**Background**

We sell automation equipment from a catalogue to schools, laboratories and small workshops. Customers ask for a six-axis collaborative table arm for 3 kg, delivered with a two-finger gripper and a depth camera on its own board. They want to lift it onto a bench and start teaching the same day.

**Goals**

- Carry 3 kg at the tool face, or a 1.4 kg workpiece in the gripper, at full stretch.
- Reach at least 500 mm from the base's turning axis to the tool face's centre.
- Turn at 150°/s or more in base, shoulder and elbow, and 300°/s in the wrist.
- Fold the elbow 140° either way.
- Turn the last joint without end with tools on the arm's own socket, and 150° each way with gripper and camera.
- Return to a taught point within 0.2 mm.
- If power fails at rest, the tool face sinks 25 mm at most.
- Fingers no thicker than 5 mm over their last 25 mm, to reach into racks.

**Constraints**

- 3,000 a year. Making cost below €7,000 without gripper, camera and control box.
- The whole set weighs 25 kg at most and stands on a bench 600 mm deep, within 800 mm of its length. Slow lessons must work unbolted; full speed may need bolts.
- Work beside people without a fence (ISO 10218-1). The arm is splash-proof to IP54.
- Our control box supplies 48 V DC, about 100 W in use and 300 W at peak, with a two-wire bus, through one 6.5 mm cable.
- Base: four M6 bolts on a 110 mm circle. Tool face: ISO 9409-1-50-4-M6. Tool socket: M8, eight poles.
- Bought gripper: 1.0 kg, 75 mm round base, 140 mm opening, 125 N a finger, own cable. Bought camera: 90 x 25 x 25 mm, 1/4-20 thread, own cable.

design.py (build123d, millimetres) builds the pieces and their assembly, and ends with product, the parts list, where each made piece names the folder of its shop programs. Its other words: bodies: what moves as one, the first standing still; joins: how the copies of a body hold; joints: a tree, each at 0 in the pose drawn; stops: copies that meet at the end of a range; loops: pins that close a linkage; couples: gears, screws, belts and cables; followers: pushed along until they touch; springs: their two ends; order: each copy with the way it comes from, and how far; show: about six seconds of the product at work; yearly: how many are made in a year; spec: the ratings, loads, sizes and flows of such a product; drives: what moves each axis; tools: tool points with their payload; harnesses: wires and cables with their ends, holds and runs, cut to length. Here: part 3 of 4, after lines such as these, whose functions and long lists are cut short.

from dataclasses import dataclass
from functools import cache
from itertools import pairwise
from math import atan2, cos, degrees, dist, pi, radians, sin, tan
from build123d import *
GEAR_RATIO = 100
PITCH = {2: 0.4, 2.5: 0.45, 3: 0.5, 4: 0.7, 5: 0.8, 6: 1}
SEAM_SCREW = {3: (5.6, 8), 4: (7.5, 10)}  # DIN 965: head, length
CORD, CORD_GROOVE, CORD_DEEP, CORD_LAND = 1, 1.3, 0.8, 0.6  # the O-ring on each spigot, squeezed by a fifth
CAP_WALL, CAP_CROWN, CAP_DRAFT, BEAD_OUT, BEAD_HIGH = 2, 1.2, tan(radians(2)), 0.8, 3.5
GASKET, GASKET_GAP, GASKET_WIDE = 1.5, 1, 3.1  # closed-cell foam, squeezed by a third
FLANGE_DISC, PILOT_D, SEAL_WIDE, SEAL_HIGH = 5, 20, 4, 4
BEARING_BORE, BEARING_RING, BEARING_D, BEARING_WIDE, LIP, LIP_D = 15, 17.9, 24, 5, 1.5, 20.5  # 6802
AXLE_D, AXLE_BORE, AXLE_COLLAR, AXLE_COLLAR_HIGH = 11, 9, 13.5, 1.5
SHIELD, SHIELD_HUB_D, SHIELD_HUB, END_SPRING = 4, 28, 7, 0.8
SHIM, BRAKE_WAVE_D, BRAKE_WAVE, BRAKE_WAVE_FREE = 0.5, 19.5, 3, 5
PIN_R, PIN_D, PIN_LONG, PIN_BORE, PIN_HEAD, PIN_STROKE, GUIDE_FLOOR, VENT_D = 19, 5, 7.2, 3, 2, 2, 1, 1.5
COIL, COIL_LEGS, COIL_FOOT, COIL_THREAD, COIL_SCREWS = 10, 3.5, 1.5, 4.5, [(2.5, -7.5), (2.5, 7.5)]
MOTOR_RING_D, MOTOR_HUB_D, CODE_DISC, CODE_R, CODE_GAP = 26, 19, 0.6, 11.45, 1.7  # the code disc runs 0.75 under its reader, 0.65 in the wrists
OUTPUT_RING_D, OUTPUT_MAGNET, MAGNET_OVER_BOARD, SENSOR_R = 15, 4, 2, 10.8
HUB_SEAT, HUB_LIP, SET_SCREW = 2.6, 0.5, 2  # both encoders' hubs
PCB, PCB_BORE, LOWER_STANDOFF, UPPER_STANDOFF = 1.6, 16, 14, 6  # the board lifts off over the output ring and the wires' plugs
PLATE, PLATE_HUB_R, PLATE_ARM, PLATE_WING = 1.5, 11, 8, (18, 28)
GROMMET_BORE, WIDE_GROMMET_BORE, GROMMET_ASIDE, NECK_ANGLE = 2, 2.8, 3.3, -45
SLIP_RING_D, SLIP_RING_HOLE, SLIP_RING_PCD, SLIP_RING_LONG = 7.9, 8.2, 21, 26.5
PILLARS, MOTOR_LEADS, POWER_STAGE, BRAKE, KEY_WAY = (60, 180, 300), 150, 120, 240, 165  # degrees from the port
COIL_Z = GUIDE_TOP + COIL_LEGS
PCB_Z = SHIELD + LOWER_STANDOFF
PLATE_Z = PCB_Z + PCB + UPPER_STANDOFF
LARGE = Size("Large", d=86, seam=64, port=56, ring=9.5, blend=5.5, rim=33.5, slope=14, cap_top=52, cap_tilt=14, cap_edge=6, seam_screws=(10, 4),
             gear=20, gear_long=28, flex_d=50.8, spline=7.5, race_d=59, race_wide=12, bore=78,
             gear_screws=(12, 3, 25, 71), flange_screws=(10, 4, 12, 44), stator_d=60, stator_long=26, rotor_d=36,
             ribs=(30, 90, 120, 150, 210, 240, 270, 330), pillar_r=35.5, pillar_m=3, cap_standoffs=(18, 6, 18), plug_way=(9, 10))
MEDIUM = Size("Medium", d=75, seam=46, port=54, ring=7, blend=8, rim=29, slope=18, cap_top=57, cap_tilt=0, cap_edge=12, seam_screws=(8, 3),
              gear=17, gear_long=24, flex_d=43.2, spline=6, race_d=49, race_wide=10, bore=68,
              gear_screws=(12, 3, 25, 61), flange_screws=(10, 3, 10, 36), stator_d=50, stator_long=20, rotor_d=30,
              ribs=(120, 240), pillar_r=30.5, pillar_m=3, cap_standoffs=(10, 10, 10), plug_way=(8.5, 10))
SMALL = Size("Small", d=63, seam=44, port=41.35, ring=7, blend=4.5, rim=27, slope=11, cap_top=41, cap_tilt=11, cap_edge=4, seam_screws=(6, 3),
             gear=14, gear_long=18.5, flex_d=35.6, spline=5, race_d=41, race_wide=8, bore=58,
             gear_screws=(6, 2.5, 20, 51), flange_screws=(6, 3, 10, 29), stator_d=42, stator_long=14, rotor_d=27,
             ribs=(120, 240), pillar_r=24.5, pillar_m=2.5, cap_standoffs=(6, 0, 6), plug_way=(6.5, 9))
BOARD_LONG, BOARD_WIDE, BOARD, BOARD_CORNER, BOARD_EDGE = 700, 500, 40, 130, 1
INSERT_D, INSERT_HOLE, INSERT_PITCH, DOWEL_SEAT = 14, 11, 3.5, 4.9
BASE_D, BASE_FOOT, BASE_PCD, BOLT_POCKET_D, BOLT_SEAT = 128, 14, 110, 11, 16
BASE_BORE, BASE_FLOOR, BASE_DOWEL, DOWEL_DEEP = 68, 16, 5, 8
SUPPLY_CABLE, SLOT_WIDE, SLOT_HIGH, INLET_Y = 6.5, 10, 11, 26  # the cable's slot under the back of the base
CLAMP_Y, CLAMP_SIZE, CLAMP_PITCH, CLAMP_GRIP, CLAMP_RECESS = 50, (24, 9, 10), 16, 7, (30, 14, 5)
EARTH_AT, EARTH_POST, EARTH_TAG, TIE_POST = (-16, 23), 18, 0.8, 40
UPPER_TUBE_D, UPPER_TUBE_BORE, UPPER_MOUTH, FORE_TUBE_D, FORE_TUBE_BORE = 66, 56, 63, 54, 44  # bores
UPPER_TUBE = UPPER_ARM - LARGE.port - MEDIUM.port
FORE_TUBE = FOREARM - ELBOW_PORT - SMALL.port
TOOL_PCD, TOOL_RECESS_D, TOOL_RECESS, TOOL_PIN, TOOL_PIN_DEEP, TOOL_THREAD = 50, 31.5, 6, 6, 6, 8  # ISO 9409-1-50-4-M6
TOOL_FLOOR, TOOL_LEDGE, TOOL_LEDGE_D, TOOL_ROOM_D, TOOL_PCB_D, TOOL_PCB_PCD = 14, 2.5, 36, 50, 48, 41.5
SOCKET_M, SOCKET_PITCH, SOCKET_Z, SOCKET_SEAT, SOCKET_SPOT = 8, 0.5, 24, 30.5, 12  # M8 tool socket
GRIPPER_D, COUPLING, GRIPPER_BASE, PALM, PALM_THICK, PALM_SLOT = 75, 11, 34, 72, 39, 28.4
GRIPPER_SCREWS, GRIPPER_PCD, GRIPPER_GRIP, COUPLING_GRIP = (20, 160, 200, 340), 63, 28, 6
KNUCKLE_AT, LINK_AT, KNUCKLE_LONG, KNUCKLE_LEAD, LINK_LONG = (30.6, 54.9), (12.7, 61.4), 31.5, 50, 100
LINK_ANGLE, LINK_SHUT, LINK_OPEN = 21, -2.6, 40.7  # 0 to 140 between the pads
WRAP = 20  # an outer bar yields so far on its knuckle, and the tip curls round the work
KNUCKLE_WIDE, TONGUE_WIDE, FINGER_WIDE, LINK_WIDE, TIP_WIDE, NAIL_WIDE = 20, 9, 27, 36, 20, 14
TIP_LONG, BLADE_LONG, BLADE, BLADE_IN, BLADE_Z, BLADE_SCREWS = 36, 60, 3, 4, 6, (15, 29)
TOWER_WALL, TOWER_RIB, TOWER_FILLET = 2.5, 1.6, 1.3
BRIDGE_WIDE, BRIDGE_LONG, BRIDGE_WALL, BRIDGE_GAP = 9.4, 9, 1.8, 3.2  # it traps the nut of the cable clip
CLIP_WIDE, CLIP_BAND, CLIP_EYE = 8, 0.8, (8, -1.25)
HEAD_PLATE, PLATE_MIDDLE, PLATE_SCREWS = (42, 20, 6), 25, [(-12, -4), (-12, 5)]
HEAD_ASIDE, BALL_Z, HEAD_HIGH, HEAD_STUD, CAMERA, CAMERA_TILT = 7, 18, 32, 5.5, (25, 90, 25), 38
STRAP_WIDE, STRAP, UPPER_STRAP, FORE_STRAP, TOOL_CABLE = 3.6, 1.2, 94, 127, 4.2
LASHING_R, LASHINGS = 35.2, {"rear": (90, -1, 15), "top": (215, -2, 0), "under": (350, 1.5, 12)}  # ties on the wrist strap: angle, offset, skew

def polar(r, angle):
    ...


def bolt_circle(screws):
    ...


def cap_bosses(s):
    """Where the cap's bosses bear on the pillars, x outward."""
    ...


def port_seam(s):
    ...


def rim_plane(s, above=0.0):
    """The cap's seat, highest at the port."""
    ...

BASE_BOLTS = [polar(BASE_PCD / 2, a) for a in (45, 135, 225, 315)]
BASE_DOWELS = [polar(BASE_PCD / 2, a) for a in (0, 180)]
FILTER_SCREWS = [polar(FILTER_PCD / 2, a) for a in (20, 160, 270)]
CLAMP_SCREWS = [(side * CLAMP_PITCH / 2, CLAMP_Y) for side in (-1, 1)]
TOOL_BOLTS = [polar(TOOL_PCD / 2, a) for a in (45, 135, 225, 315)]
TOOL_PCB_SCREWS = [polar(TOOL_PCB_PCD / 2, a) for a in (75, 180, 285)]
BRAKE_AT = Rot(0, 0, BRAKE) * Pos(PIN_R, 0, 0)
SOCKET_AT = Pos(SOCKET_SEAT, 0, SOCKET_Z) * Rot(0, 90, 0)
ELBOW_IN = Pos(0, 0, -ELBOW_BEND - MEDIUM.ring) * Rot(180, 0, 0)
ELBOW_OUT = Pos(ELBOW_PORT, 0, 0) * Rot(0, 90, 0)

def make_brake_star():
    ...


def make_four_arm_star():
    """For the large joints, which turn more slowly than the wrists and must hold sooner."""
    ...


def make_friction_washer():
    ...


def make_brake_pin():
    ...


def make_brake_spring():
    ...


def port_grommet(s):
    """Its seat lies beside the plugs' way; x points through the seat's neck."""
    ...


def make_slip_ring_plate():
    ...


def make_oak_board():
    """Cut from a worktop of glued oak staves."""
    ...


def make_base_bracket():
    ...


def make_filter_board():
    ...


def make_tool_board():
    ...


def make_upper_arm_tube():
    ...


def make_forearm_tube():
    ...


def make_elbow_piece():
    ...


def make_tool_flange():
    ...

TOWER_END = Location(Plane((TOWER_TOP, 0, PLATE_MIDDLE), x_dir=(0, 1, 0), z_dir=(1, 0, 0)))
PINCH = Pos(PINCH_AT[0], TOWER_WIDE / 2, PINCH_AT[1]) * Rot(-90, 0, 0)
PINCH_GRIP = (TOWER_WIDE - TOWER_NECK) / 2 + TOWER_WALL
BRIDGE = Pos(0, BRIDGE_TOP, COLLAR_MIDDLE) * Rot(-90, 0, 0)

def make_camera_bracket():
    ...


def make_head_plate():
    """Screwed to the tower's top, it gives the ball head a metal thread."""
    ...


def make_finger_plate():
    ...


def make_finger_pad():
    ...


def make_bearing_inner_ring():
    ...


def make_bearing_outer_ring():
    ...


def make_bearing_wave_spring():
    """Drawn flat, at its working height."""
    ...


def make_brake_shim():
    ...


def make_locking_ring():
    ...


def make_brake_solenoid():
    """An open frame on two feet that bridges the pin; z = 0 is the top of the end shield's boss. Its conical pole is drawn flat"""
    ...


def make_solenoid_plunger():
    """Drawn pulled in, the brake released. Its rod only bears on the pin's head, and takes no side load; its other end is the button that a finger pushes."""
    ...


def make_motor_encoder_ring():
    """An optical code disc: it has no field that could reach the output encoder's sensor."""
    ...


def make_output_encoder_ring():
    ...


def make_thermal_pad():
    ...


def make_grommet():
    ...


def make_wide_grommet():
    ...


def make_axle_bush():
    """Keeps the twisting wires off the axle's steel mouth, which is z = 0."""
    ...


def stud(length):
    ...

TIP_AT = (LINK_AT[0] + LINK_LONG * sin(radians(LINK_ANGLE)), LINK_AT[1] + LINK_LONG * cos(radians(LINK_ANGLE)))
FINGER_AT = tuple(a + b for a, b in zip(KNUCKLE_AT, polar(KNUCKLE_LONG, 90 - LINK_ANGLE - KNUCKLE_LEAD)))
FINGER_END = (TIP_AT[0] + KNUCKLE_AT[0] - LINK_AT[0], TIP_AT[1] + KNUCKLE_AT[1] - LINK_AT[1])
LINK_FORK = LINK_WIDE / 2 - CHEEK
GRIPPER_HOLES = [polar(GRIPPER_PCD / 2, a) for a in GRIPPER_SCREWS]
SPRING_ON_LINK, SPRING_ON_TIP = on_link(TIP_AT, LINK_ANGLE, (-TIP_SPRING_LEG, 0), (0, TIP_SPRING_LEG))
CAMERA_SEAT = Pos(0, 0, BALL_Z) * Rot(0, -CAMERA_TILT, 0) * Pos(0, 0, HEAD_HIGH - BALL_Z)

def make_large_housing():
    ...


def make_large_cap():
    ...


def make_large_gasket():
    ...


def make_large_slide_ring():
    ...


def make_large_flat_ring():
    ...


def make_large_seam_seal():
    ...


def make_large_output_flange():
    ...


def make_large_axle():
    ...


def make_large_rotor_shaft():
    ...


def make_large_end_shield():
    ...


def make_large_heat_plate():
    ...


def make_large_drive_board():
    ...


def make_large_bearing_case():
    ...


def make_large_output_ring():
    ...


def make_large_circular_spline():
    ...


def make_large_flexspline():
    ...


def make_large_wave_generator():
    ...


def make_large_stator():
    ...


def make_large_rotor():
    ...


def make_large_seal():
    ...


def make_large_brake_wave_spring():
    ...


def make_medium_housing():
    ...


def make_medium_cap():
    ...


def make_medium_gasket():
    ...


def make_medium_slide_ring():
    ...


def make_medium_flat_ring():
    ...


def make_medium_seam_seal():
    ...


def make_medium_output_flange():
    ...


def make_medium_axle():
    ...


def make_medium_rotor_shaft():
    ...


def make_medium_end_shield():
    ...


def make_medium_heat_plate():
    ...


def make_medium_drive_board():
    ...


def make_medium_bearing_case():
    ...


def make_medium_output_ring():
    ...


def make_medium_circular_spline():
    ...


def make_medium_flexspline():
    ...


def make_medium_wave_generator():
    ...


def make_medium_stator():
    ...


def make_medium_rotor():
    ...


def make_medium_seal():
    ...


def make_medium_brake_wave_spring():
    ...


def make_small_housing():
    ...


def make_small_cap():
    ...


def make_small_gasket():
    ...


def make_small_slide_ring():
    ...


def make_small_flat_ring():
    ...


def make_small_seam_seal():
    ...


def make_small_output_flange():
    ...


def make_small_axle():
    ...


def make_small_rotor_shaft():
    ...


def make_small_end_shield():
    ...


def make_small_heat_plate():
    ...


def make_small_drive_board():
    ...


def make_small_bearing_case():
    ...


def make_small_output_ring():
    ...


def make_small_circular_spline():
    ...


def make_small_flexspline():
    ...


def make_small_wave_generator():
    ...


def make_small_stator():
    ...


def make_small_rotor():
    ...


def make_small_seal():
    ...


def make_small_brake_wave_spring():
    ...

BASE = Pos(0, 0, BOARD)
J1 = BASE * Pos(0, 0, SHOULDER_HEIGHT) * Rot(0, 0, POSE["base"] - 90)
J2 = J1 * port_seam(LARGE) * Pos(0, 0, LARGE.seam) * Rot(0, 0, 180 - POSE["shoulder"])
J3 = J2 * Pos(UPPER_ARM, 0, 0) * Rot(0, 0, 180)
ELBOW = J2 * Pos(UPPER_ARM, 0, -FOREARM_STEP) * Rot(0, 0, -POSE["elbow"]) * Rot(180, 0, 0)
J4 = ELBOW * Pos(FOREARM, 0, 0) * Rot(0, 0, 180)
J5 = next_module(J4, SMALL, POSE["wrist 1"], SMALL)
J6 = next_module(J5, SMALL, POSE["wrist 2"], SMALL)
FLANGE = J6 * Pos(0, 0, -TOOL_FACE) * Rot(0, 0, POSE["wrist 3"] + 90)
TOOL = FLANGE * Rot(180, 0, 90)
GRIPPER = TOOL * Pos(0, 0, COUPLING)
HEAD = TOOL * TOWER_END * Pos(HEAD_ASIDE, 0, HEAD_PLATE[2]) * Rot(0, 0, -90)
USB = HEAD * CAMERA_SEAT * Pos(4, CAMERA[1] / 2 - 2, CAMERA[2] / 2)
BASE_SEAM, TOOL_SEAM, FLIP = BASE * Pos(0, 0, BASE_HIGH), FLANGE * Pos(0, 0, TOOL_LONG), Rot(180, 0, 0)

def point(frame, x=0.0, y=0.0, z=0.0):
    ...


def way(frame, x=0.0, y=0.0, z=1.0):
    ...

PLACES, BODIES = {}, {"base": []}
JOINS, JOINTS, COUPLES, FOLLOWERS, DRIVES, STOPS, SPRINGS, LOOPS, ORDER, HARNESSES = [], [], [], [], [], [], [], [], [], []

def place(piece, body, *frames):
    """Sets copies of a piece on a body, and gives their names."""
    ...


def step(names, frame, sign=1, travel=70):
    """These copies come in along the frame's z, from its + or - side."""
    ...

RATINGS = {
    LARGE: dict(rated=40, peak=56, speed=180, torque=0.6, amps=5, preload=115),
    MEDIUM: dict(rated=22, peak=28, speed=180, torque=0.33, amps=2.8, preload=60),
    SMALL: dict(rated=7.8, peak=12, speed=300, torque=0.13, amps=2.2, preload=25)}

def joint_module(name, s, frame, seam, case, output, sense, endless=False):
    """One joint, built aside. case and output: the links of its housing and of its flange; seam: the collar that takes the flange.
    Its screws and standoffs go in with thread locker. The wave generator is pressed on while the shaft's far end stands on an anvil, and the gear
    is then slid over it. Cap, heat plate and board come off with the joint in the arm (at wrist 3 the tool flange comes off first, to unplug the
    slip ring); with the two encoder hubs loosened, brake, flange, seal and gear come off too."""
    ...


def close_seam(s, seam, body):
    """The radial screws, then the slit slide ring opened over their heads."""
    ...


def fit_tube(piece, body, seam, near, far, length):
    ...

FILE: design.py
def close_cap(joint):
    s, frame, case = joint["size"], joint["frame"], joint["case"]
    lid, foam = place(f"{s.name} cap", case, frame), place(f"{s.name} gasket", case, frame * Location(rim_plane(s, GASKET_GAP - GASKET)))
    JOINS.append([*foam, *lid, "glue"])
    ORDER.extend([
        {"group": f"{joint['name']} cap", "steps": [{"put": lid}, step(foam, frame, -1)]}, step([f"@{joint['name']} cap"], frame, travel=40),
        *[step(place(f"Sealing screw M{s.pillar_m}x{6 if high else 8}", case, frame * at * Pos(0, 0, CAP_WALL)), frame, travel=20)
          for high, at in zip(s.cap_standoffs, cap_bosses(s))]])


# the base, with its filter, on the board
FILTER, EARTH = BASE * Pos(0, 0, BASE_FLOOR + UPPER_STANDOFF), BASE * Pos(*EARTH_AT, BASE_FLOOR + EARTH_POST)
POST = FILTER * Pos(*FILTER_SCREWS[2], PCB) * Rot(0, 0, 90)
ORDER += [
    {"put": place("Oak board", "base", Location())},
    step(place("Board insert", "base", *[Pos(x, y, 0) for x, y in BASE_BOLTS]), BASE),
    step(place("Dowel 5x16", "base", *[BASE * Pos(x, y, -DOWEL_DEEP - 1) for x, y in BASE_DOWELS]), BASE),
    {"group": "base bracket", "steps": [
        {"put": place("Base bracket", "base", BASE)},
        step(place("Wire seal", "base", BASE * Pos(0, INLET_Y, BASE_FLOOR)), BASE, travel=100),
        step(place("Cable clamp", "base", BASE * Pos(0, CLAMP_Y, SLOT_HIGH) * FLIP), BASE, -1),
        step(place("Screw M3x12", "base", *[BASE * Pos(x, y, SLOT_HIGH - CLAMP_GRIP) * FLIP for x, y in CLAMP_SCREWS]), BASE, -1),
        step(place(f"Standoff M3x{UPPER_STANDOFF}", "base", *[BASE * Pos(x, y, BASE_FLOOR) for x, y in FILTER_SCREWS]), BASE, travel=100),
        step(place(f"Standoff M3x{EARTH_POST}", "base", EARTH * Pos(0, 0, -EARTH_POST)), BASE, travel=100),
        step(place("Filter board", "base", FILTER), BASE, travel=100),
        step(place(f"Standoff M3x{TIE_POST}", "base", POST), BASE, travel=100),
        step(place("Pan screw M3x6", "base", *[FILTER * Pos(x, y, PCB) for x, y in FILTER_SCREWS[:2]]), BASE, travel=100),
        step(place("Pan screw M3x5", "base", EARTH * Pos(0, 0, EARTH_TAG)), BASE, travel=100)]},
    step(["@base bracket"], BASE),
    # 9 N m: the foot is drawn onto the ends of the steel inserts, so no wood lies in the clamp
    step(place("Screw M6x30", "base", *[BASE * Pos(x, y, BOLT_SEAT) for x, y in BASE_BOLTS]), BASE, travel=130)]

# the arm, from the base outward
BASE_JOINT = joint_module("base", LARGE, J1, BASE_SEAM, "shoulder link", "base", 1)
ORDER.append(step(["@base"], BASE_SEAM))
close_seam(LARGE, BASE_SEAM, "base")

SHOULDER_JOINT = joint_module("shoulder", LARGE, J2, J1 * port_seam(LARGE), "upper arm", "shoulder link", -1)
ORDER.append(step(["@shoulder"], J2))
close_seam(LARGE, J1 * port_seam(LARGE), "shoulder link")
fit_tube("Upper arm tube", "upper arm", J2 * port_seam(LARGE), LARGE, MEDIUM, UPPER_TUBE)
close_seam(LARGE, J2 * port_seam(LARGE), "upper arm")

ELBOW_JOINT = joint_module("elbow", MEDIUM, J3, ELBOW * ELBOW_IN, "upper arm", "forearm", -1)
ORDER.append(step(["@elbow"], J3 * port_seam(MEDIUM), -1))
close_seam(MEDIUM, J3 * port_seam(MEDIUM), "upper arm")
ORDER.append(step(place("Elbow piece", "forearm", ELBOW), ELBOW))
close_seam(MEDIUM, ELBOW * ELBOW_IN, "forearm")
fit_tube("Forearm tube", "forearm", ELBOW * ELBOW_OUT, SMALL, SMALL, FORE_TUBE)
close_seam(SMALL, ELBOW * ELBOW_OUT, "forearm")

WRISTS = []
for name, frame, seam, case, output in (("wrist 1", J4, J5 * port_seam(SMALL), "forearm", "wrist 1 link"),
                                        ("wrist 2", J5, J6 * port_seam(SMALL), "wrist 1 link", "wrist 2 link"),
                                        ("wrist 3", J6, TOOL_SEAM, "wrist 2 link", "tool")):
    WRISTS.append(joint_module(name, SMALL, frame, seam, case, output, 1, endless=name == "wrist 3"))
    ORDER.append(step([f"@{name}"], frame * port_seam(SMALL), -1, 15))
    close_seam(SMALL, frame * port_seam(SMALL), case)
MODULES = [BASE_JOINT, SHOULDER_JOINT, ELBOW_JOINT, *WRISTS]

TOOL_PCB = FLANGE * Pos(0, 0, TOOL_FLOOR + TOOL_LEDGE)
ORDER += [
    {"group": "tool flange", "steps": [
        {"put": place("Tool flange", "tool", FLANGE)},
        step(place("Tool board", "tool", TOOL_PCB), FLANGE),
        step(place("Pan screw M2.5x6", "tool", *[TOOL_PCB * Pos(x, y, PCB) for x, y in TOOL_PCB_SCREWS]), FLANGE),
        step(place("Tool socket", "tool", FLANGE * SOCKET_AT), FLANGE * SOCKET_AT),
        step(place("Socket cap", "tool", FLANGE * SOCKET_AT), FLANGE * SOCKET_AT)]},
    step(["@tool flange"], TOOL)]
close_seam(SMALL, TOOL_SEAM, "tool")
for module in MODULES:
    close_cap(module)

# gripper and camera
SIDES = {"left": GRIPPER, "right": GRIPPER * Rot(0, 0, 180)}
ON_STOPS = {f"{side} bar": 0 for side in SIDES}  # where their springs keep the outer bars in a parallel grip
HAND = place("Gripper body", "tool", GRIPPER)
for side, frame in SIDES.items():
    crank, outer, link, tip, axis = f"{side} knuckle", f"{side} bar", f"{side} link", f"{side} tip", way(frame, -1, 0, 0)
    knee, spring = place("Gripper finger", outer, frame) + place("Gripper knuckle", crank, frame), place("Gripper spring", link, frame)
    HAND += [*knee, *place("Gripper link", link, frame), *place("Gripper tip", tip, frame), *spring, *place("Gripper bar pin", crank, frame * Pos(0, *FINGER_AT)),
             *place("Gripper bar pin", tip, frame * Pos(0, *FINGER_END)), *place("Gripper link pin", tip, frame * Pos(0, *TIP_AT)),
             *place("Gripper ear pin", link, *[frame * Pos(x, *LINK_AT) for x in (-LINK_FORK, LINK_FORK)])]
    JOINTS += [{"name": "grip" if side == "left" else crank, "type": "hinge", "on": "tool", "moves": crank, "at": point(frame, 0, *KNUCKLE_AT), "axis": axis,
                **({"range": [LINK_SHUT - LINK_ANGLE, LINK_OPEN - LINK_ANGLE]} if side == "left" else {})},
               {"name": outer, "type": "hinge", "on": crank, "moves": outer, "at": point(frame, 0, *FINGER_AT), "axis": axis, "range": [0, WRAP]},
               {"name": link, "type": "hinge", "on": "tool", "moves": link, "at": point(frame, 0, *LINK_AT), "axis": axis},
               {"name": tip, "type": "hinge", "on": outer, "moves": tip, "at": point(frame, 0, *FINGER_END), "axis": axis}]
    STOPS += [{"joint": outer, "at": at, "between": knee} for at in (0, WRAP)]
    SPRINGS.append({"copy": spring[0], "from": [link, point(frame, LINK_FORK + 2, *SPRING_ON_LINK)], "to": [tip, point(frame, TIP_WIDE / 2 - 2, *SPRING_ON_TIP)]})
    LOOPS.append({"between": [tip, link], "at": point(frame, 0, *TIP_AT), "axis": axis})
COUPLES.append({"follows": "right knuckle", "drive": "grip", "ratio": 1, "between": ["Gripper knuckle-2", "Gripper knuckle-1"], "unit": True})
# 125 N a finger; what holds them is no brake but the self-locking worm
DRIVES.append({"joint": "grip", "by": ["Gripper body-1", "Gripper knuckle-1"], "rated": 25, "peak": 25, "speed": 70, "brake": True})
EARS = [TOOL * PINCH, TOOL * PINCH * Pos(0, 0, -PINCH_GRIP) * FLIP]
UNDER_PLATE = [TOOL * TOWER_END * Pos(x, y, -TOWER_WALL) * FLIP for x, y in PLATE_SCREWS]
ORDER += [
    step(place("Dowel 6x12", "tool", TOOL * Pos(0, -TOOL_PCD / 2, -6)), TOOL),
    step(place("Gripper coupling", "tool", TOOL), TOOL),
    step(place("Low screw M6x12", "tool", *[TOOL * Pos(x, y, COUPLING_GRIP) for x, y in TOOL_BOLTS]), TOOL),
    {"group": "gripper", "steps": [
        {"put": HAND},
        step(place("Camera bracket", "tool", TOOL), TOOL, -1),
        *[step(place("Washer M4", "tool", ear), ear, travel=12) for ear in EARS],
        *[step(place(piece, "tool", ear * Pos(0, 0, 0.8)), ear, travel=20) for piece, ear in zip(("Screw M4x20", "Lock nut M4"), EARS)]]},
    step(["@gripper"], TOOL),
    step(place("Screw M5x35", "tool", *[GRIPPER * Pos(x, y, GRIPPER_GRIP) for x, y in GRIPPER_HOLES]), TOOL)]
for side, frame in SIDES.items():
    blade = frame * Location(Plane((0, TIP_AT[0] - BLADE_IN, TIP_AT[1]), x_dir=(0, 0, 1), z_dir=(0, -1, 0)))
    plate, pad = place("Finger plate", f"{side} tip", blade), place("Finger pad", f"{side} tip", blade * Pos(0, 0, BLADE))
    JOINS.append([*pad, *plate, "glue"])
    ORDER += [step(plate, blade, travel=20),
              step(place("Pan screw M3x10", f"{side} tip", *[blade * Pos(z, 0, -BLADE_IN - 3) * FLIP for z in BLADE_SCREWS]), blade, -1, 20),
              step(pad, blade, travel=20)]
UPPER_TIE = J2 * Pos(UPPER_STRAP, 0, 0) * Rot(0, 90, 0) * Rot(0, 0, -40)
FORE_TIE = ELBOW * Pos(FORE_STRAP, 0, 0) * Rot(0, 90, 0) * Rot(0, 0, 60)
WRIST_TIE = J5 * port_seam(SMALL) * Pos(0, 0, -SMALL.ring / 2)
ORDER += [
    step(place("Head plate", "tool", TOOL * TOWER_END), HEAD),
    step(place("Screw M3x16", "tool", *[TOOL * TOWER_END * Pos(x, y, HEAD_PLATE[2]) for x, y in PLATE_SCREWS]), HEAD),
    *[{"put": place(piece, "tool", at * Pos(0, 0, z)), "path": [[-10 * k for k in way(HEAD)], [30 * k for k in way(TOOL)]]}
      for at in UNDER_PLATE for piece, z in (("Washer M3", 0), ("Lock nut M3", 0.5))],
    step(place("Ball head", "tool", HEAD), HEAD),
    step(place("Depth camera", "tool", HEAD * CAMERA_SEAT), HEAD * CAMERA_SEAT),
    {"put": place("USB plug", "tool", USB), "from": way(USB, 0, 1, 0), "travel": 20},
    {"put": place("Nut M3", "tool", TOOL * BRIDGE * Pos(0, 0, -BRIDGE_WALL) * FLIP * Rot(0, 0, 30)), "from": way(TOOL), "travel": 12},
    step(place("Cable clip", "tool", TOOL * BRIDGE), TOOL * BRIDGE, travel=20),
    step(place("Pan screw M3x6", "tool", TOOL * BRIDGE * Pos(0, 0, 2 * CLIP_BAND)), TOOL * BRIDGE, travel=20),
    {"put": place("Upper arm strap", "upper arm", UPPER_TIE), "in_place": "tied"},
    {"put": place("Forearm strap", "forearm", FORE_TIE), "in_place": "tied"},
    {"put": place("Wrist strap", "wrist 1 link", WRIST_TIE), "in_place": "tied"}]
JOINS += [["Camera bracket-1", "Gripper body-1", "clamp"],
          ["USB plug-1", "Depth camera-1", "press"],  # the socket's springs hold it
          ["Dowel 6x12-1", "Tool flange-1", "press"],  # m6 in H7 is a transition fit; the coupling shuts it in
          ["Upper arm strap-1", "Upper arm tube-1", "tie"], ["Forearm strap-1", "Forearm tube-1", "tie"], ["Wrist strap-1", "Small flat ring-3", "tie"]]


# ================================================================ wiring; inside the arm
# Rails. 48 V from the control box, 2.1 A as a rule, passes the filter board and then each drive board in turn. The box plans its moves
#   within its supply's 300 W (6.3 A): not all axes give their rated torque at full speed at once.
#   Slow fuses guard the wires: 6.3 A on the filter board, 3 A behind the elbow, 2 A behind each wrist. Earth ends on a post of the base.
#   The box holds the stop button, its contactors and, on the arm's side of them, the resistor that takes the braking energy and drains the cut rail.
#   Under 41 V the 12 V converters stop, gates and solenoids go dead, and the springs raise all six brake pins; the motors generate 38 V at most.
#   Each drive board makes 12 V, 0.3 A (gates) and 3.3 V, 0.09 A (logic, encoders); the tool board 3.3 V, and 0, 12 or 24 V, 0.6 A.
# Motors: three half bridges on the joint's board, J5, "motor leads". Brakes: 48 V, fuse F2, J6, "brake leads", Q10 and Q7 on that board.
#   Q7 pulls the solenoid in for 0.1 s, and then holds it at a quarter's duty, which is its rated 12 V.
#   A second processor, U11, checks angle, speed, current and heat; the gates of the bridges and of Q10 have 12 V only while it holds Q9 on.
# Encoders: the optical U6 lies over the motor's code disc, and gives commutation and position. The magnetic U7, beside the output's ring, tells
#   which of the 100 turns the motor is in, and checks it. All boards share one RS-485 pair.
# Tool socket: the tool board's J3, "Tool socket leads"; the board reads the tool's current, and switches the supply off above 0.7 A.
#   Gripper (24 V, 1 A) and camera (5 V, 0.7 A): their own cables, outside.
TOOL_PINS = ["AI2", "AI3", "DI1", "DI0", "+24V_OUT", "DO1", "DO0", "GND"]
TOOL_COLOURS = ["white", "brown", "green", "yellow", "grey", "pink", "blue", "red"]
PLUG_TOP, PAIRS = PCB_Z + PCB + 9, {"power": {}, "bus": {"cover": "twisted"}}
MOTOR_WIRE = {LARGE: "AWG20", MEDIUM: "AWG22", SMALL: "AWG24"}
TAILS = {  # free lengths to a drive board's sockets
    LARGE: dict(J1=35, J2=48, J3=45, J4=31, J5=61, J6=27),
    MEDIUM: dict(J1=32, J2=43, J3=36, J4=29, J5=59, J6=24),
    SMALL: dict(J1=25, J2=35, J3=30, J4=26, J5=50, J6=21)}


def sockets(s):
    """Radius and angle of a drive board's sockets."""
    r, motor_r = s.pillar_r - 3.5, {LARGE: 30, MEDIUM: 27, SMALL: 23}[s]
    return {"J1": (min(r - 4.2, 19), 0), "J2": (r, 329), "J3": (r - 1, 273), "J4": (r, 40), "J5": (motor_r, POWER_STAGE), "J6": (r + 1, 207)}


def arch(joint, start, ref):
    """The top of a wire's bow, from a place on the board's plan to a socket."""
    s = joint["size"]
    x, y = polar(*sockets(s)[ref])
    high = {LARGE: dict(J1=13, J2=13, J5=8), MEDIUM: dict(J1=11, J2=11, J5=8), SMALL: {}}[s].get(ref, 5)
    return point(joint["deck"], (start[0] + x) / 2, (start[1] + y) / 2, PLUG_TOP + high)


def plugs(key, board, power, bus, frame, **more):
    return {f"{key} {what}": {"board": board, "ref": ref, "out": way(frame), "keyed": "in and out have the same pin order", **more}
            for what, ref in (("power", power), ("bus", bus))}


def board_end(key, joint, side, **later):
    """Plugs, grommet and tails of a wire set at a drive board. A set is threaded through its joint's axle on the bench, and stays with that joint.
    Its other end is ready-made: the plugs pass the next joint's window and come up through the gap in its board's rim, so joints part by unplugging."""
    s, deck = joint["size"], joint["deck"]
    refs, at = {"axle": (("J1", "J3"), (0, 0)), "port": (("J2", "J4"), point(port_grommet(s)))}[side]
    return (plugs(key, joint["board"], *refs, deck, fitted_in_place=side == "axle", **later), {key: joint["grips"][side] | later},
            [{"via": [key, TAILS[s][ref], arch(joint, at, ref), f"{key} {what}"], **cover} for (what, cover), ref in zip(PAIRS.items(), refs)])


def out_of_port(joint):
    """The way from under the board, through the window, to the port's axis."""
    s, frame = joint["size"], joint["frame"]
    return [point(frame, s.r - 2, s.plug_way[1] / 2, s.shield_z + SHIELD + 3.5), point(frame, s.port - 4, 0, 1)]


def four_wires(gauge, amps, plus):
    return [[net, f"in {pin}", f"out {pin}", f"{size} flex {colour}", load] for net, pin, size, colour, load in (
        (plus, "power.1", gauge, "red", amps), ("GND", "power.2", gauge, "black", amps),
        ("BUS_A", "bus.1", "AWG28", "white", 0.05), ("BUS_B", "bus.2", "AWG28", "black", 0.05))]


def wire_set(name, after, first, run, second, gauge, amps, plus="+48V", **cover):
    HARNESSES.append({"name": name, "after": after, "ends": first[0] | second[0], "holds": first[1] | second[1],
                      "runs": [{"via": ["in", *run, "out"], **cover}, *first[2], *second[2]], "wires": four_wires(gauge, amps, plus)})


def lead(unit, frame, pitch):
    """Where a bought unit's own wires leave it: along the frame's z, in a row along its y."""
    return {"on": unit, "by": "lead", "at": point(frame), "out": way(frame), "row": way(frame, 0, 1, 0), "pitch": pitch}


def leads(name, after, unit, run, board, ref, wires):
    HARNESSES.append({"name": name, "after": after, "ends": {"unit": unit, "plug": {"board": board, "ref": ref, "fitted_in_place": True}},
                      "runs": [["unit", *run, "plug"]], "wires": [[net, f"unit.{k}", f"plug.{k}", size, amps] for k, (net, size, amps) in enumerate(wires, 1)]})


# from the control box to the filter
FILTER_FITTED, CABLE_Z = "Pan screw M3x5-1", SLOT_HIGH - CLAMP_SIZE[2] / 2
SUPPLY_CORES = [("+48V_IN", "filter power.1", "0.75 mm2", "red", 6.3), ("GND", "filter power.2", "0.75 mm2", "black", 6.3), ("PE", "earth.1", "0.75 mm2", "green-yellow", 0),
                ("BUS_A", "filter bus.1", "0.14 mm2", "white", 0.05), ("BUS_B", "filter bus.2", "0.14 mm2", "brown", 0.05)]
HARNESSES.append({
    "name": "Supply cable", "after": FILTER_FITTED,
    "ends": {"box": {"by": "open", "at": [0, BOARD_WIDE / 2, BOARD + SUPPLY_CABLE / 2 + 0.5], "out": [-0.5, -0.5, 0.7]},
             "strip": {"by": "strip", "at": point(BASE, 0, CLAMP_Y - 10, CABLE_Z), "along": [0, -1, 0]},
             **plugs("filter", "Filter board-1", "J1", "J2", BASE, fitted_in_place=True),
             "earth": {"on": "Pan screw M3x5-1", "by": "ring M3", "at": point(EARTH), "out": way(BASE, 0, -1, 0), "row": way(BASE)}},
    "holds": {"clamp": {"by": "Cable clamp-1", "at": point(BASE, 0, CLAMP_Y, CABLE_Z), "along": [0, -1, 0]},
              "seal": {"by": "Wire seal-1", "at": point(BASE, 0, INLET_Y, BASE_FLOOR), "along": way(BASE)}},
    "runs": [["box", 218, point(BASE, 0, 90, CABLE_Z), point(BASE, -18, 195, 28), "clamp", 10, "strip", 21, "seal"],
             ["seal", 62, point(FILTER, -3, 18, 32), "filter power"], {"via": ["seal", 50, point(FILTER, 5, 16, 20), "filter bus"], **PAIRS["bus"]},
             ["seal", 90, point(FILTER, -8, 20, 34), point(FILTER, -20, 2, 30), "earth"]],
    "cables": [{"kind": "grey 3x0.75 + 2x0.14 screened cable", "d": SUPPLY_CABLE, "from": "box", "to": "strip",
                "cores": [[net, str(k), str(k), f"{colour} {size}", amps] for k, (net, _, size, colour, amps) in enumerate(SUPPLY_CORES, 1)]}],
    "wires": [[net, f"strip.{k}", pin, f"{size} {colour}", amps] for k, (net, pin, size, colour, amps) in enumerate(SUPPLY_CORES, 1)]})

# from board to board
(W1, W2, W3), FUSED = WRISTS, "+48V_OUT>+48V"
FILTER_END = (plugs("in", "Filter board-1", "J3", "J4", BASE),
              {"in": {"tie": f"Standoff M3x{TIE_POST}-1", "at": point(POST, 4.6, 0, TIE_POST - 5), "along": way(BASE)}},
              [{"via": ["in", length, f"in {what}"], **cover} for (what, cover), length in zip(PAIRS.items(), (30, 47))])
wire_set("Base wires", FILTER_FITTED, FILTER_END, [165, point(FILTER, -8, -19, 48), point(FILTER, -13, -3, 50), point(BASE_SEAM)],
         board_end("out", BASE_JOINT, "axle", after="@base"), "AWG20", 6.3)  # tied to its post first, this set runs straight up the axle as the joint comes down
wire_set("Shoulder wires", "@shoulder heat plate", board_end("in", BASE_JOINT, "port", after="@shoulder"),
         [235, out_of_port(BASE_JOINT)[0], *[point(J1, LARGE.r + 4 + k, *polar(20 - 2 * k, 40 - 65 * k)) for k in range(6)], point(J1, LARGE.port + 2)],
         board_end("out", SHOULDER_JOINT, "axle"), "AWG20", 6.3)
wire_set("Upper arm wires", "@shoulder", board_end("in", SHOULDER_JOINT, "port"), [220, *out_of_port(SHOULDER_JOINT), *out_of_port(ELBOW_JOINT)[::-1]],
         board_end("out", ELBOW_JOINT, "port", after="@elbow"), "AWG20", 5.8, cover="ties")
wire_set("Forearm wires", "@elbow heat plate", board_end("in", ELBOW_JOINT, "axle"),
         [330, point(ELBOW * ELBOW_IN), point(ELBOW, 12, 0, -12), point(ELBOW * ELBOW_OUT), *out_of_port(W1)[::-1]],
         board_end("out", W1, "port", after="@wrist 1"), "AWG22", 3, FUSED)
for name, near, far, amps in (("Wrist 1 wires", W1, W2, 2), ("Wrist 2 wires", W2, W3, 1.5)):
    coil = [point(far["frame"], SMALL.port - 5, *polar(9 + 2.5 * k, 150 + 65 * k)) for k in range(5)]  # a loose turn in the port shares the twist
    wire_set(name, f"@{near['name']} heat plate", board_end("in", near, "axle"), [170, *coil, out_of_port(far)[0]],
             board_end("out", far, "port", after=f"@{far['name']}"), "AWG26", amps, FUSED)

# motors and brakes
for joint in MODULES:
    s, deck, board, title = joint["size"], joint["deck"], joint["board"], joint["name"].capitalize()
    lug, coil = deck * Rot(0, 0, MOTOR_LEADS) * Pos(s.pillar_r, 0, -2), deck * BRAKE_AT * Pos(0, -COIL / 2, COIL_Z + COIL - 1) * Rot(45, 0, 0)
    leads(f"{title} motor leads", f"@{joint['name']} board", lead(joint["stator"], lug, 1.5), [TAILS[s]["J5"], point(lug, z=PLUG_TOP), arch(joint, polar(s.pillar_r, MOTOR_LEADS), "J5")],
          board, "J5", [(phase, f"{MOTOR_WIRE[s]} PTFE {colour}", RATINGS[s]["amps"]) for phase, colour in zip("UVW", ("red", "white", "black"))])
    leads(f"{title} brake leads", f"@{joint['name']} board", lead(joint["solenoid"], coil, 1.5), [TAILS[s]["J6"], arch(joint, polar(PIN_R, BRAKE - 20), "J6")],
          board, "J6", [("+48V_BRAKE", "AWG28 PTFE red", 0.1), ("BRAKE", "AWG28 PTFE blue", 0.1)])

# the slip ring's four leads on each side, and the tool socket's eight
RING = W3["deck"] * Pos(0, 0, PLATE_Z + PLATE)
HARNESSES += [
    {"name": "Slip ring feed", "after": "@wrist 3", "wires": four_wires("AWG26", 0.5, "+48V_OUT"),
     "ends": {"in power": lead(W3["slip"][0], RING * Pos(1.2, 0, 1), 1.2), "in bus": lead(W3["slip"][0], RING * Pos(-1.2, 0, 1), 1),
              **plugs("out", W3["board"], "J1", "J3", RING, fitted_in_place=True)},
     "runs": [["in power", 21, arch(W3, (0, 0), "J1"), "out power"], {"via": ["in bus", 29, arch(W3, (0, 0), "J3"), "out bus"], **PAIRS["bus"]}]},
    {"name": "Tool wires", "after": "@wrist 3", "wires": four_wires("AWG26", 0.5, "+48V"),
     "ends": {"in power": lead(W3["slip"][1], RING * Pos(0, 1, -SLIP_RING_LONG) * FLIP * Rot(0, 0, 90), 1.2),
              "in bus": lead(W3["slip"][1], RING * Pos(0, -1, -SLIP_RING_LONG) * FLIP * Rot(0, 0, 90), 1),
              **plugs("out", "Tool board-1", "J1", "J2", FLANGE, fitted_in_place=True)},
     "runs": [{"via": [f"in {what}", 110, *[point(TOOL_SEAM, x, side * y, z) for x, y, z in ((0, 1.2, -2), (12, 9, -6), (8, 20, -5))], f"out {what}"], **cover}
              for (what, cover), side in zip(PAIRS.items(), (1, -1))]}]
leads("Tool socket leads", "Tool socket-1", lead("Tool socket-1", FLANGE * SOCKET_AT * Pos(0, 0, -5.5) * FLIP, 0.8), [28, point(TOOL_PCB, 13, 0, 13)], "Tool board-1", "J3",
      [(net, f"AWG28 PTFE {colour}", 0.6 if net in ("+24V_OUT", "GND") else 0.1) for net, colour in zip(TOOL_PINS, TOOL_COLOURS)])


def tool_cable(name, kind, amps, unit, side, tool, wrist, elbow, table, away, **more):
    """The owner's cables, strapped to both tubes and lashed most of the way round the black ring between wrists 1 and 2.
    
    Wrist 3 is endless only for tools on its socket: as on any such arm, with outside cables on it is set to half a turn each way.
    The metres that run on to the owner's computer are drawn as slack behind the board, and the elbow loops lie behind the arm."""
    aside = side * TOOL_CABLE / 2
    holds = {key: {"by": strap, "at": point(at, (d + TOOL_CABLE) / 2, aside), "along": way(at, z=-1)}
             for key, strap, at, d in (("fore", "Forearm strap-1", FORE_TIE, FORE_TUBE_D), ("upper", "Upper arm strap-1", UPPER_TIE, UPPER_TUBE_D))}
    ties = {key: WRIST_TIE * Rot(0, 0, a) * Pos(LASHING_R, 0, offset - aside) * Rot(skew, 0, 0) for key, (a, offset, skew) in LASHINGS.items()}
    holds |= {key: {"tie": "Wrist strap-1", "at": point(at), "along": way(at, 0, 1, 0)} for key, at in ties.items()}
    turn = [point(ties["rear"], 3, -25), "rear"]
    for (_, (a, *_)), (key, (b, *_)) in pairwise(LASHINGS.items()):
        turn += [round(radians(b - a) * LASHING_R), point(WRIST_TIE, *polar(LASHING_R, (a + b) / 2), -aside - 2), key]
    HARNESSES.append({"name": name, "after": "Wrist strap-1", "ends": {"unit": unit, "away": {"by": "open", **away}}, "holds": holds | more,
                      "runs": [["unit", *tool, *turn, wrist[0], point(ties["under"], 3, 30, 4), *wrist[1:], "fore", *elbow, "upper", *table, "away"]],
                      "cables": [{"kind": kind, "d": TOOL_CABLE, "from": "unit", "to": "away", "amps": amps}]})


tool_cable("Gripper cable", "black 5x0.14 robot cable", 1, lead("Gripper coupling-1", TOOL * Pos(0, GRIPPER_D / 2 + 9, COUPLING / 2) * Rot(-90, 0, 0), 0), 1,
           [470, [318, -155, 225], [275, -155, 175], [240, -100, 150], [225, -45, 200], [232, -35, 280]],
           [480, [245, 5, 255], [245, 45, 205], [228, 50, 245], [226, 8, 315]],
           [345, [150, -20, 372], [95, 15, 355], [80, 25, 325], [95, -30, 328], [84, -72, 314]],
           [1250, [20, -72, 250], [-40, -58, 210], [-58, -10, 130], [-55, 80, 65], [-26, 190, 70], [-15, 270, 40], [30, 335, 6], [150, 345, 6], [195, 305, 6],
            [150, 268, 6], [-110, 275, 12]],
           {"at": [-170, 275, 6], "out": [0.9, 0, 0.4]})
tool_cable("Camera cable", "black USB robot cable", 0.7, {"on": "Depth camera-1", "drawn": "USB plug-1", "by": "USB-C", "at": point(USB, 0, 30), "out": way(USB, 0, 1, 0)}, -1,
           [185, [412, -195, 354], [393, -200, 326], [365, -135, 290], "collar", 490, [335, -128, 190], [300, -140, 140], [240, -145, 145], [215, -125, 220], [222, -85, 295]],
           [480, [243, -2, 252], [243, 40, 197], [222, 45, 240], [222, 2, 315]],
           [360, [150, -30, 362], [100, 0, 345], [100, 20, 305], [118, -30, 315], [92, -76, 312]],
           [1400, [20, -77, 254], [-45, -60, 212], [-68, -8, 130], [-68, 80, 62], [-45, 190, 62], [-35, 275, 38], [15, 360, 6], [180, 375, 6], [235, 325, 6],
            [180, 285, 6], [-130, 295, 12]],
           {"at": [-190, 295, 6], "out": [0.9, 0, 0.4]},
           collar={"by": "Cable clip-1", "at": point(TOOL * BRIDGE, 0, *CLIP_EYE), "along": way(TOOL, -1, 0, 0)})


# ================================================================ the list of pieces
GREY, BLUE, BRIGHT, BLACK = "#77797b paint", "#a5cbe8 plastic", "aluminium", "#1d1d20 paint"
GRIPPER_UNIT = "Robotiq 2F-140 two-finger gripper, 24 V 1 A, servo motor with self-locking worm gearbox"
SOLENOID_UNIT = f"open-frame push solenoid 12 V 1 W, {PIN_STROKE} mm stroke, conical pole, 1 N on a 48 V pulse, captive plunger"
SLIP_RING_UNIT = "capsule slip ring 7.9 mm, 4 ways, 48 V 2 A"
PIECES = {}


def made(name, material, finish, **more):
    PIECES[name] = {"folder": name.lower().replace(" ", "_"), "material": material, "finish": finish, **more}


def bought(name, what, material=None, finish=None, **more):
    PIECES[name] = {"bought": what, **({"material": material, "finish": finish or material} if material else {}), **more}


def thread(male, d, start, end, pitch=None):
    return {"male": male, "d": d, "pitch": pitch or PITCH[d], "from": list(start), "to": list(end)}


GRAMS = {  # bearing case, output ring, circular spline, flexspline, wave generator, stator, rotor, seal
    LARGE: (350, 205, 150, 45, 85, 290, 140, 9), MEDIUM: (230, 115, 95, 25, 55, 130, 50, 8), SMALL: (145, 60, 60, 15, 28, 65, 20, 6)}
for s in (LARGE, MEDIUM, SMALL):
    made(f"{s.name} housing", "aluminium A380", GREY, inside=BRIGHT)
    made(f"{s.name} cap", "PC-ABS", BLUE)
    made(f"{s.name} gasket", "foam", "dark grey rubber")
    made(f"{s.name} slide ring", "PTFE", "black plastic", flexible=True)
    made(f"{s.name} flat ring", "rubber NBR", "black rubber")
    made(f"{s.name} output flange", "aluminium 7075-T6", BRIGHT)
    made(f"{s.name} axle", "stainless steel 304", "stainless steel")
    made(f"{s.name} rotor shaft", "alloy steel 42CrMo4", "steel")
    made(f"{s.name} end shield", "aluminium 6061-T6", BRIGHT)
    made(f"{s.name} heat plate", "aluminium 5052-H32", BRIGHT)
    made(f"{s.name} drive board", "FR4", "green")
    reducer = f"hollow strain wave reducer, size {s.gear}, {GEAR_RATIO}:1, with crossed roller bearing"
    motor = f"frameless servo motor {s.stator_d} x {s.stator_long}, 48 V {RATINGS[s]['amps']} A, {RATINGS[s]['torque']} N m"
    for part, grams in zip(("bearing case", "output ring", "circular spline", "flexspline", "wave generator"), GRAMS[s]):
        bought(f"{s.name} {part}", reducer, "alloy steel 42CrMo4", "steel", grams=grams)
    PIECES[f"{s.name} output ring"]["threads"] = [thread(False, s.flange_screws[1], (x, y, s.gear_z), (x, y, s.gear_z + 0.5 + s.race_wide))
                                                  for x, y in bolt_circle(s.flange_screws)]
    bought(f"{s.name} stator", motor, "electrical steel M270-35A", "copper", grams=GRAMS[s][5])
    bought(f"{s.name} rotor", motor, "steel C45", "blackened steel", grams=GRAMS[s][6])
    bought(f"{s.name} seal", f"radial shaft seal {s.bore - 2 * SEAL_WIDE} x {s.bore} x {SEAL_HIGH}, NBR", "rubber NBR", "black rubber", grams=GRAMS[s][7])
    bought(f"{s.name} brake wave spring", f"crest-to-crest wave spring for a 15 mm shaft, {BRAKE_WAVE_FREE} mm free, {RATINGS[s]['preload']} N at {BRAKE_WAVE} mm",
           "spring steel", "steel", grams=1.5)
    bought(f"{s.name} seam seal", f"ORING {2 * (s.spigot_r - CORD):g}x{CORD}")
made("Oak board", "oak", "oak")
for name in ("Base bracket", "Upper arm tube", "Forearm tube", "Tool flange"):
    made(name, "aluminium 6061-T6", BRIGHT)
made("Elbow piece", "aluminium A356", GREY, inside=BRIGHT)
made("Brake star", "steel C45", "blackened steel")
made("Four arm star", "steel C45", "blackened steel")
made("Friction washer", "phosphor bronze", "bronze")
made("Brake pin", "alloy steel 42CrMo4", "steel")
made("Brake spring", "spring steel", "steel")
made("Slip ring plate", "aluminium 5052-H32", BRIGHT)
made("Filter board", "FR4", "green")
made("Tool board", "FR4", "green")
made("Camera bracket", "ABS", "black plastic")
made("Head plate", "aluminium 5052-H32", BLACK)
made("Finger plate", "aluminium 5052-H32", BRIGHT)
made("Finger pad", "rubber NBR", "grey rubber")

# The rotor bearings are 6802-2RZ C3, greased for life: the tight fits of both rings take up the wider clearance
bought("Bearing inner ring", "BEARING 6802")
bought("Bearing outer ring", "BEARING 6802")
bought("Bearing wave spring", "wave spring washer for a 24 mm bore, 1.5 mm free, 80 N at 0.8 mm", "spring steel", "steel", grams=0.3)
bought("Locking ring", "circlip DIN 471 15 x 1", "spring steel", "blackened steel", grams=0.7, flexible=True)
bought("Brake solenoid", SOLENOID_UNIT, "steel DC01", "zinc steel", grams=7)
bought("Solenoid plunger", SOLENOID_UNIT, "steel C45", "steel", grams=1)
bought("Brake shim", f"shim washer 15 x {BRAKE_WAVE_D} x {SHIM}, picked from a set of 0.1 to 1", "spring steel", "steel", grams=0.5)
for name, what, bore, hub, grams in (
        ("Motor encoder ring", f"reflective optical code disc {MOTOR_RING_D} mm, 900 lines and index, on a set-screw hub", BEARING_BORE, MOTOR_HUB_D, 1.5),
        ("Output encoder ring", f"two-pole encoder magnet {AXLE_D} x {OUTPUT_RING_D} x {OUTPUT_MAGNET}, N42SH, diametral, on a set-screw hub", AXLE_D, OUTPUT_RING_D, 3.1)):
    bought(name, what, "aluminium 6061-T6", BRIGHT, grams=grams, threads=[thread(False, SET_SCREW, (hub / 2, 0, -HUB_SEAT / 2), (bore / 2, 0, -HUB_SEAT / 2))])
bought("Thermal pad", "self-adhesive thermal gap pad 24 x 4 x 5.5, 6 W/mK", "silicone", "#d9a8b0 plastic", grams=1.5)
for name, bore in (("Grommet", GROMMET_BORE), ("Wide grommet", WIDE_GROMMET_BORE)):
    bought(name, f"slit strain relief grommet, {bore} mm bore, for a 6 mm hole in a 1.6 mm panel", "silicone", "black rubber", grams=0.2)
bought("Axle bush", "flanged plastic bush 7 x 9 x 7", "acetal (POM)", "white plastic", grams=0.3)
bought("Slip ring stator", SLIP_RING_UNIT, "PBT-GF30", "black plastic", grams=4)
bought("Slip ring rotor", SLIP_RING_UNIT, "PBT-GF30", "brass", grams=2)
bought("Tool socket", "M8 panel connector, 8 poles, with O-ring and leads, 30 V 1.5 A", "brass C360", "nickel", grams=5,
       threads=[thread(True, SOCKET_M, (0, 0, 0), (0, 0, -5.5), SOCKET_PITCH), thread(True, SOCKET_M, (0, 0, 2.5), (0, 0, 9), 1)])
bought("Socket cap", "screw-on dust cap for an M8 connector", "PA6", "light grey plastic", grams=0.5, threads=[thread(False, SOCKET_M, (0, 0, 3.5), (0, 0, 9), 1)])
bought("Board insert", f"screw-in steel insert for hardwood, {INSERT_D} x {BOARD}, M6 right through", "free-cutting steel 11SMnPb30", "nickel",
       threads=[thread(True, INSERT_D, (0, 0, BOARD), (0, 0, 0), -INSERT_PITCH), thread(False, 6, (0, 0, BOARD), (0, 0, 0))])
bought("Slip ring sleeve", "silicone tube 4 x 9.5, 5 long", "silicone", "black rubber", grams=0.3)
bought("Cable clamp", f"two-part cable clamp for {SUPPLY_CABLE} mm cable", "PA6", "black plastic", grams=2)
bought("Wire seal", f"five-wire sealing grommet for a {SLOT_WIDE} mm hole", "silicone", "black rubber", grams=0.4)
for name in PLACES:
    kind, _, size = name.rpartition(" ")
    if standard := {"Screw": "ISO4762", "Pan screw": "ISO7045", "Set screw": "ISO4026", "Nut": "ISO4032", "Lock nut": "ISO10511", "Dowel": "ISO2338"}.get(kind):
        bought(name, f"{standard} {size}")
    elif kind == "Sealing screw":
        m, length = map(float, size[1:].split("x"))
        bought(name, f"Torx pan head screw {size}, self-sealing under the head", "stainless steel 304", "stainless steel",
               threads=[thread(True, m, (0, 0, 0), (0, 0, -length))])
    elif kind == "Standoff":
        m, length = map(float, size[1:].split("x"))
        bought(name, f"hexagon standoff {size}, male and female", "brass C360", "nickel",
               threads=[thread(True, m, (0, 0, 0), (0, 0, -stud(length))), thread(False, m, (0, 0, length), (0, 0, length - 5.2))])
for m, (across, length) in SEAM_SCREW.items():
    bought(f"Seam screw M{m}", f"countersunk Torx screw DIN 965 M{m}x{length}, 8.8, pre-coated", "bolt steel 23MnB4", "zinc steel",
           threads=[thread(True, m, (0, 0, (m - across) / 2), (0, 0, -length))])

bought("Low screw M6x12", "low head socket screw DIN 7984 M6x12", "bolt steel 23MnB4", "zinc steel", threads=[thread(True, 6, (0, 0, 0), (0, 0, -12))])
bought("Washer M4", "ISO7089 M4")
bought("Washer M3", "ISO7089 M3")
bought("Cable clip", f"nylon P-clip for {TOOL_CABLE} mm cable, M3", "PA6", "black plastic", grams=0.3)
bought("Gripper coupling", "Robotiq coupling ISO 9409-1-50-4-M6, with spring contacts and cable", "aluminium 6061-T6", BLACK, grams=120,
       threads=[thread(False, 5, (x, y, COUPLING), (x, y, COUPLING - 9)) for x, y in GRIPPER_HOLES])
for part, finish, grams in (("body", BLACK, 515), ("knuckle", BRIGHT, 25), ("finger", BLACK, 65), ("link", BLACK, 60), ("tip", BLACK, 28)):
    bought(f"Gripper {part}", GRIPPER_UNIT, "aluminium 6061-T6", finish, grams=grams)
for part, grams in (("bar pin", 4), ("link pin", 6), ("ear pin", 1)):
    bought(f"Gripper {part}", GRIPPER_UNIT, "stainless steel 304", "stainless steel", grams=grams)
bought("Gripper spring", GRIPPER_UNIT, "spring steel", "steel", grams=0.6)
bought("Ball head", "miniature ball head, M6 to 1/4-20", "aluminium 6061-T6", BRIGHT, grams=22,
       threads=[thread(True, 6, (0, 0, 0), (0, 0, -HEAD_STUD)), thread(True, 6.35, point(CAMERA_SEAT), point(CAMERA_SEAT, z=4.5), 1.27)])
bought("Depth camera", "Intel RealSense D435 depth camera, USB 5 V 2 W", "aluminium 6061-T6", BRIGHT, grams=72, threads=[thread(False, 6.35, (0, 0, 0), (0, 0, 7), 1.27)])
bought("USB plug", "USB-C plug of the camera's cable", "PVC", "black plastic", grams=4)
for name in ("Upper arm strap", "Forearm strap", "Wrist strap"):
    bought(name, f"cable tie 3.6 x {300 if name[0] == 'U' else 250}", "PA6", "black plastic", grams=1.5, flexible=True)

if __name__ == "__main__":
    assembly = Compound(children=[
        *[at * make_large_housing() for at in PLACES["Large housing"]],  # Large housing
        *[at * make_large_cap() for at in PLACES["Large cap"]],  # Large cap
        *[at * make_large_gasket() for at in PLACES["Large gasket"]],  # Large gasket
        *[at * make_large_slide_ring() for at in PLACES["Large slide ring"]],  # Large slide ring
        *[at * make_large_flat_ring() for at in PLACES["Large flat ring"]],  # Large flat ring
        *[at * make_large_output_flange() for at in PLACES["Large output flange"]],  # Large output flange
        *[at * make_large_axle() for at in PLACES["Large axle"]],  # Large axle
        *[at * make_large_rotor_shaft() for at in PLACES["Large rotor shaft"]],  # Large rotor shaft
        *[at * make_large_end_shield() for at in PLACES["Large end shield"]],  # Large end shield
        *[at * make_large_heat_plate() for at in PLACES["Large heat plate"]],  # Large heat plate
        *[at * make_large_drive_board() for at in PLACES["Large drive board"]],  # Large drive board
        *[at * make_large_bearing_case() for at in PLACES["Large bearing case"]],  # Large bearing case
        *[at * make_large_output_ring() for at in PLACES["Large output ring"]],  # Large output ring
        *[at * make_large_circular_spline() for at in PLACES["Large circular spline"]],  # Large circular spline
        *[at * make_large_flexspline() for at in PLACES["Large flexspline"]],  # Large flexspline
        *[at * make_large_wave_generator() for at in PLACES["Large wave generator"]],  # Large wave generator
        *[at * make_large_stator() for at in PLACES["Large stator"]],  # Large stator
        *[at * make_large_rotor() for at in PLACES["Large rotor"]],  # Large rotor
        *[at * make_large_seal() for at in PLACES["Large seal"]],  # Large seal
        *[at * make_large_seam_seal() for at in PLACES["Large seam seal"]],  # Large seam seal
        *[at * make_large_brake_wave_spring() for at in PLACES["Large brake wave spring"]],  # Large brake wave spring
        *[at * make_medium_housing() for at in PLACES["Medium housing"]],  # Medium housing
        *[at * make_medium_cap() for at in PLACES["Medium cap"]],  # Medium cap
        *[at * make_medium_gasket() for at in PLACES["Medium gasket"]],  # Medium gasket
        *[at * make_medium_slide_ring() for at in PLACES["Medium slide ring"]],  # Medium slide ring
        *[at * make_medium_flat_ring() for at in PLACES["Medium flat ring"]],  # Medium flat ring
        *[at * make_medium_output_flange() for at in PLACES["Medium output flange"]],  # Medium output flange
        *[at * make_medium_axle() for at in PLACES["Medium axle"]],  # Medium axle
        *[at * make_medium_rotor_shaft() for at in PLACES["Medium rotor shaft"]],  # Medium rotor shaft
        *[at * make_medium_end_shield() for at in PLACES["Medium end shield"]],  # Medium end shield
        *[at * make_medium_heat_plate() for at in PLACES["Medium heat plate"]],  # Medium heat plate
        *[at * make_medium_drive_board() for at in PLACES["Medium drive board"]],  # Medium drive board
        *[at * make_medium_bearing_case() for at in PLACES["Medium bearing case"]],  # Medium bearing case
        *[at * make_medium_output_ring() for at in PLACES["Medium output ring"]],  # Medium output ring
        *[at * make_medium_circular_spline() for at in PLACES["Medium circular spline"]],  # Medium circular spline
        *[at * make_medium_flexspline() for at in PLACES["Medium flexspline"]],  # Medium flexspline
        *[at * make_medium_wave_generator() for at in PLACES["Medium wave generator"]],  # Medium wave generator
        *[at * make_medium_stator() for at in PLACES["Medium stator"]],  # Medium stator
        *[at * make_medium_rotor() for at in PLACES["Medium rotor"]],  # Medium rotor
        *[at * make_medium_seal() for at in PLACES["Medium seal"]],  # Medium seal
        *[at * make_medium_seam_seal() for at in PLACES["Medium seam seal"]],  # Medium seam seal
        *[at * make_medium_brake_wave_spring() for at in PLACES["Medium brake wave spring"]],  # Medium brake wave spring
        *[at * make_small_housing() for at in PLACES["Small housing"]],  # Small housing
        *[at * make_small_cap() for at in PLACES["Small cap"]],  # Small cap
        *[at * make_small_gasket() for at in PLACES["Small gasket"]],  # Small gasket
        *[at * make_small_slide_ring() for at in PLACES["Small slide ring"]],  # Small slide ring
        *[at * make_small_flat_ring() for at in PLACES["Small flat ring"]],  # Small flat ring
        *[at * make_small_output_flange() for at in PLACES["Small output flange"]],  # Small output flange
        *[at * make_small_axle() for at in PLACES["Small axle"]],  # Small axle
        *[at * make_small_rotor_shaft() for at in PLACES["Small rotor shaft"]],  # Small rotor shaft
        *[at * make_small_end_shield() for at in PLACES["Small end shield"]],  # Small end shield
        *[at * make_small_heat_plate() for at in PLACES["Small heat plate"]],  # Small heat plate
        *[at * make_small_drive_board() for at in PLACES["Small drive board"]],  # Small drive board
        *[at * make_small_bearing_case() for at in PLACES["Small bearing case"]],  # Small bearing case
        *[at * make_small_output_ring() for at in PLACES["Small output ring"]],  # Small output ring
        *[at * make_small_circular_spline() for at in PLACES["Small circular spline"]],  # Small circular spline
        *[at * make_small_flexspline() for at in PLACES["Small flexspline"]],  # Small flexspline
        *[at * make_small_wave_generator() for at in PLACES["Small wave generator"]],  # Small wave generator
        *[at * make_small_stator() for at in PLACES["Small stator"]],  # Small stator
        *[at * make_small_rotor() for at in PLACES["Small rotor"]],  # Small rotor
        *[at * make_small_seal() for at in PLACES["Small seal"]],  # Small seal
        *[at * make_small_seam_seal() for at in PLACES["Small seam seal"]],  # Small seam seal
        *[at * make_small_brake_wave_spring() for at in PLACES["Small brake wave spring"]],  # Small brake wave spring
        *[at * make_oak_board() for at in PLACES["Oak board"]],  # Oak board
        *[at * make_base_bracket() for at in PLACES["Base bracket"]],  # Base bracket
        *[at * make_upper_arm_tube() for at in PLACES["Upper arm tube"]],  # Upper arm tube
        *[at * make_forearm_tube() for at in PLACES["Forearm tube"]],  # Forearm tube
        *[at * make_tool_flange() for at in PLACES["Tool flange"]],  # Tool flange
        *[at * make_elbow_piece() for at in PLACES["Elbow piece"]],  # Elbow piece
        *[at * make_brake_star() for at in PLACES["Brake star"]],  # Brake star
        *[at * make_four_arm_star() for at in PLACES["Four arm star"]],  # Four arm star
        *[at * make_friction_washer() for at in PLACES["Friction washer"]],  # Friction washer
        *[at * make_brake_pin() for at in PLACES["Brake pin"]],  # Brake pin
        *[at * make_brake_spring() for at in PLACES["Brake spring"]],  # Brake spring
        *[at * make_slip_ring_plate() for at in PLACES["Slip ring plate"]],  # Slip ring plate
        *[at * make_filter_board() for at in PLACES["Filter board"]],  # Filter board
        *[at * make_tool_board() for at in PLACES["Tool board"]],  # Tool board
        *[at * make_camera_bracket() for at in PLACES["Camera bracket"]],  # Camera bracket
        *[at * make_head_plate() for at in PLACES["Head plate"]],  # Head plate
        *[at * make_finger_plate() for at in PLACES["Finger plate"]],  # Finger plate
        *[at * make_finger_pad() for at in PLACES["Finger pad"]],  # Finger pad
        *[at * make_bearing_inner_ring() for at in PLACES["Bearing inner ring"]],  # Bearing inner ring
        *[at * make_bearing_outer_ring() for at in PLACES["Bearing outer ring"]],  # Bearing outer ring
        *[at * make_bearing_wave_spring() for at in PLACES["Bearing wave spring"]],  # Bearing wave spring
        *[at * make_locking_ring() for at in PLACES["Locking ring"]],  # Locking ring
        *[at * make_brake_shim() for at in PLACES["Brake shim"]],  # Brake shim
        *[at * make_brake_solenoid() for at in PLACES["Brake solenoid"]],  # Brake solenoid
        *[at * make_solenoid_plunger() for at in PLACES["Solenoid plunger"]],  # Solenoid plunger
        *[at * make_motor_encoder_ring() for at in PLACES["Motor encoder ring"]],  # Motor encoder ring
        *[at * make_output_encoder_ring() for at in PLACES["Output encoder ring"]],  # Output encoder ring
        *[at * make_thermal_pad() for at in PLACES["Thermal pad"]],  # Thermal pad
        *[at * make_grommet() for at in PLACES["Grommet"]],  # Grommet
        *[at * make_wide_grommet() for at in PLACES["Wide grommet"]],  # Wide grommet
        *[at * make_axle_bush() for at in PLACES["Axle bush"]],  # Axle bush
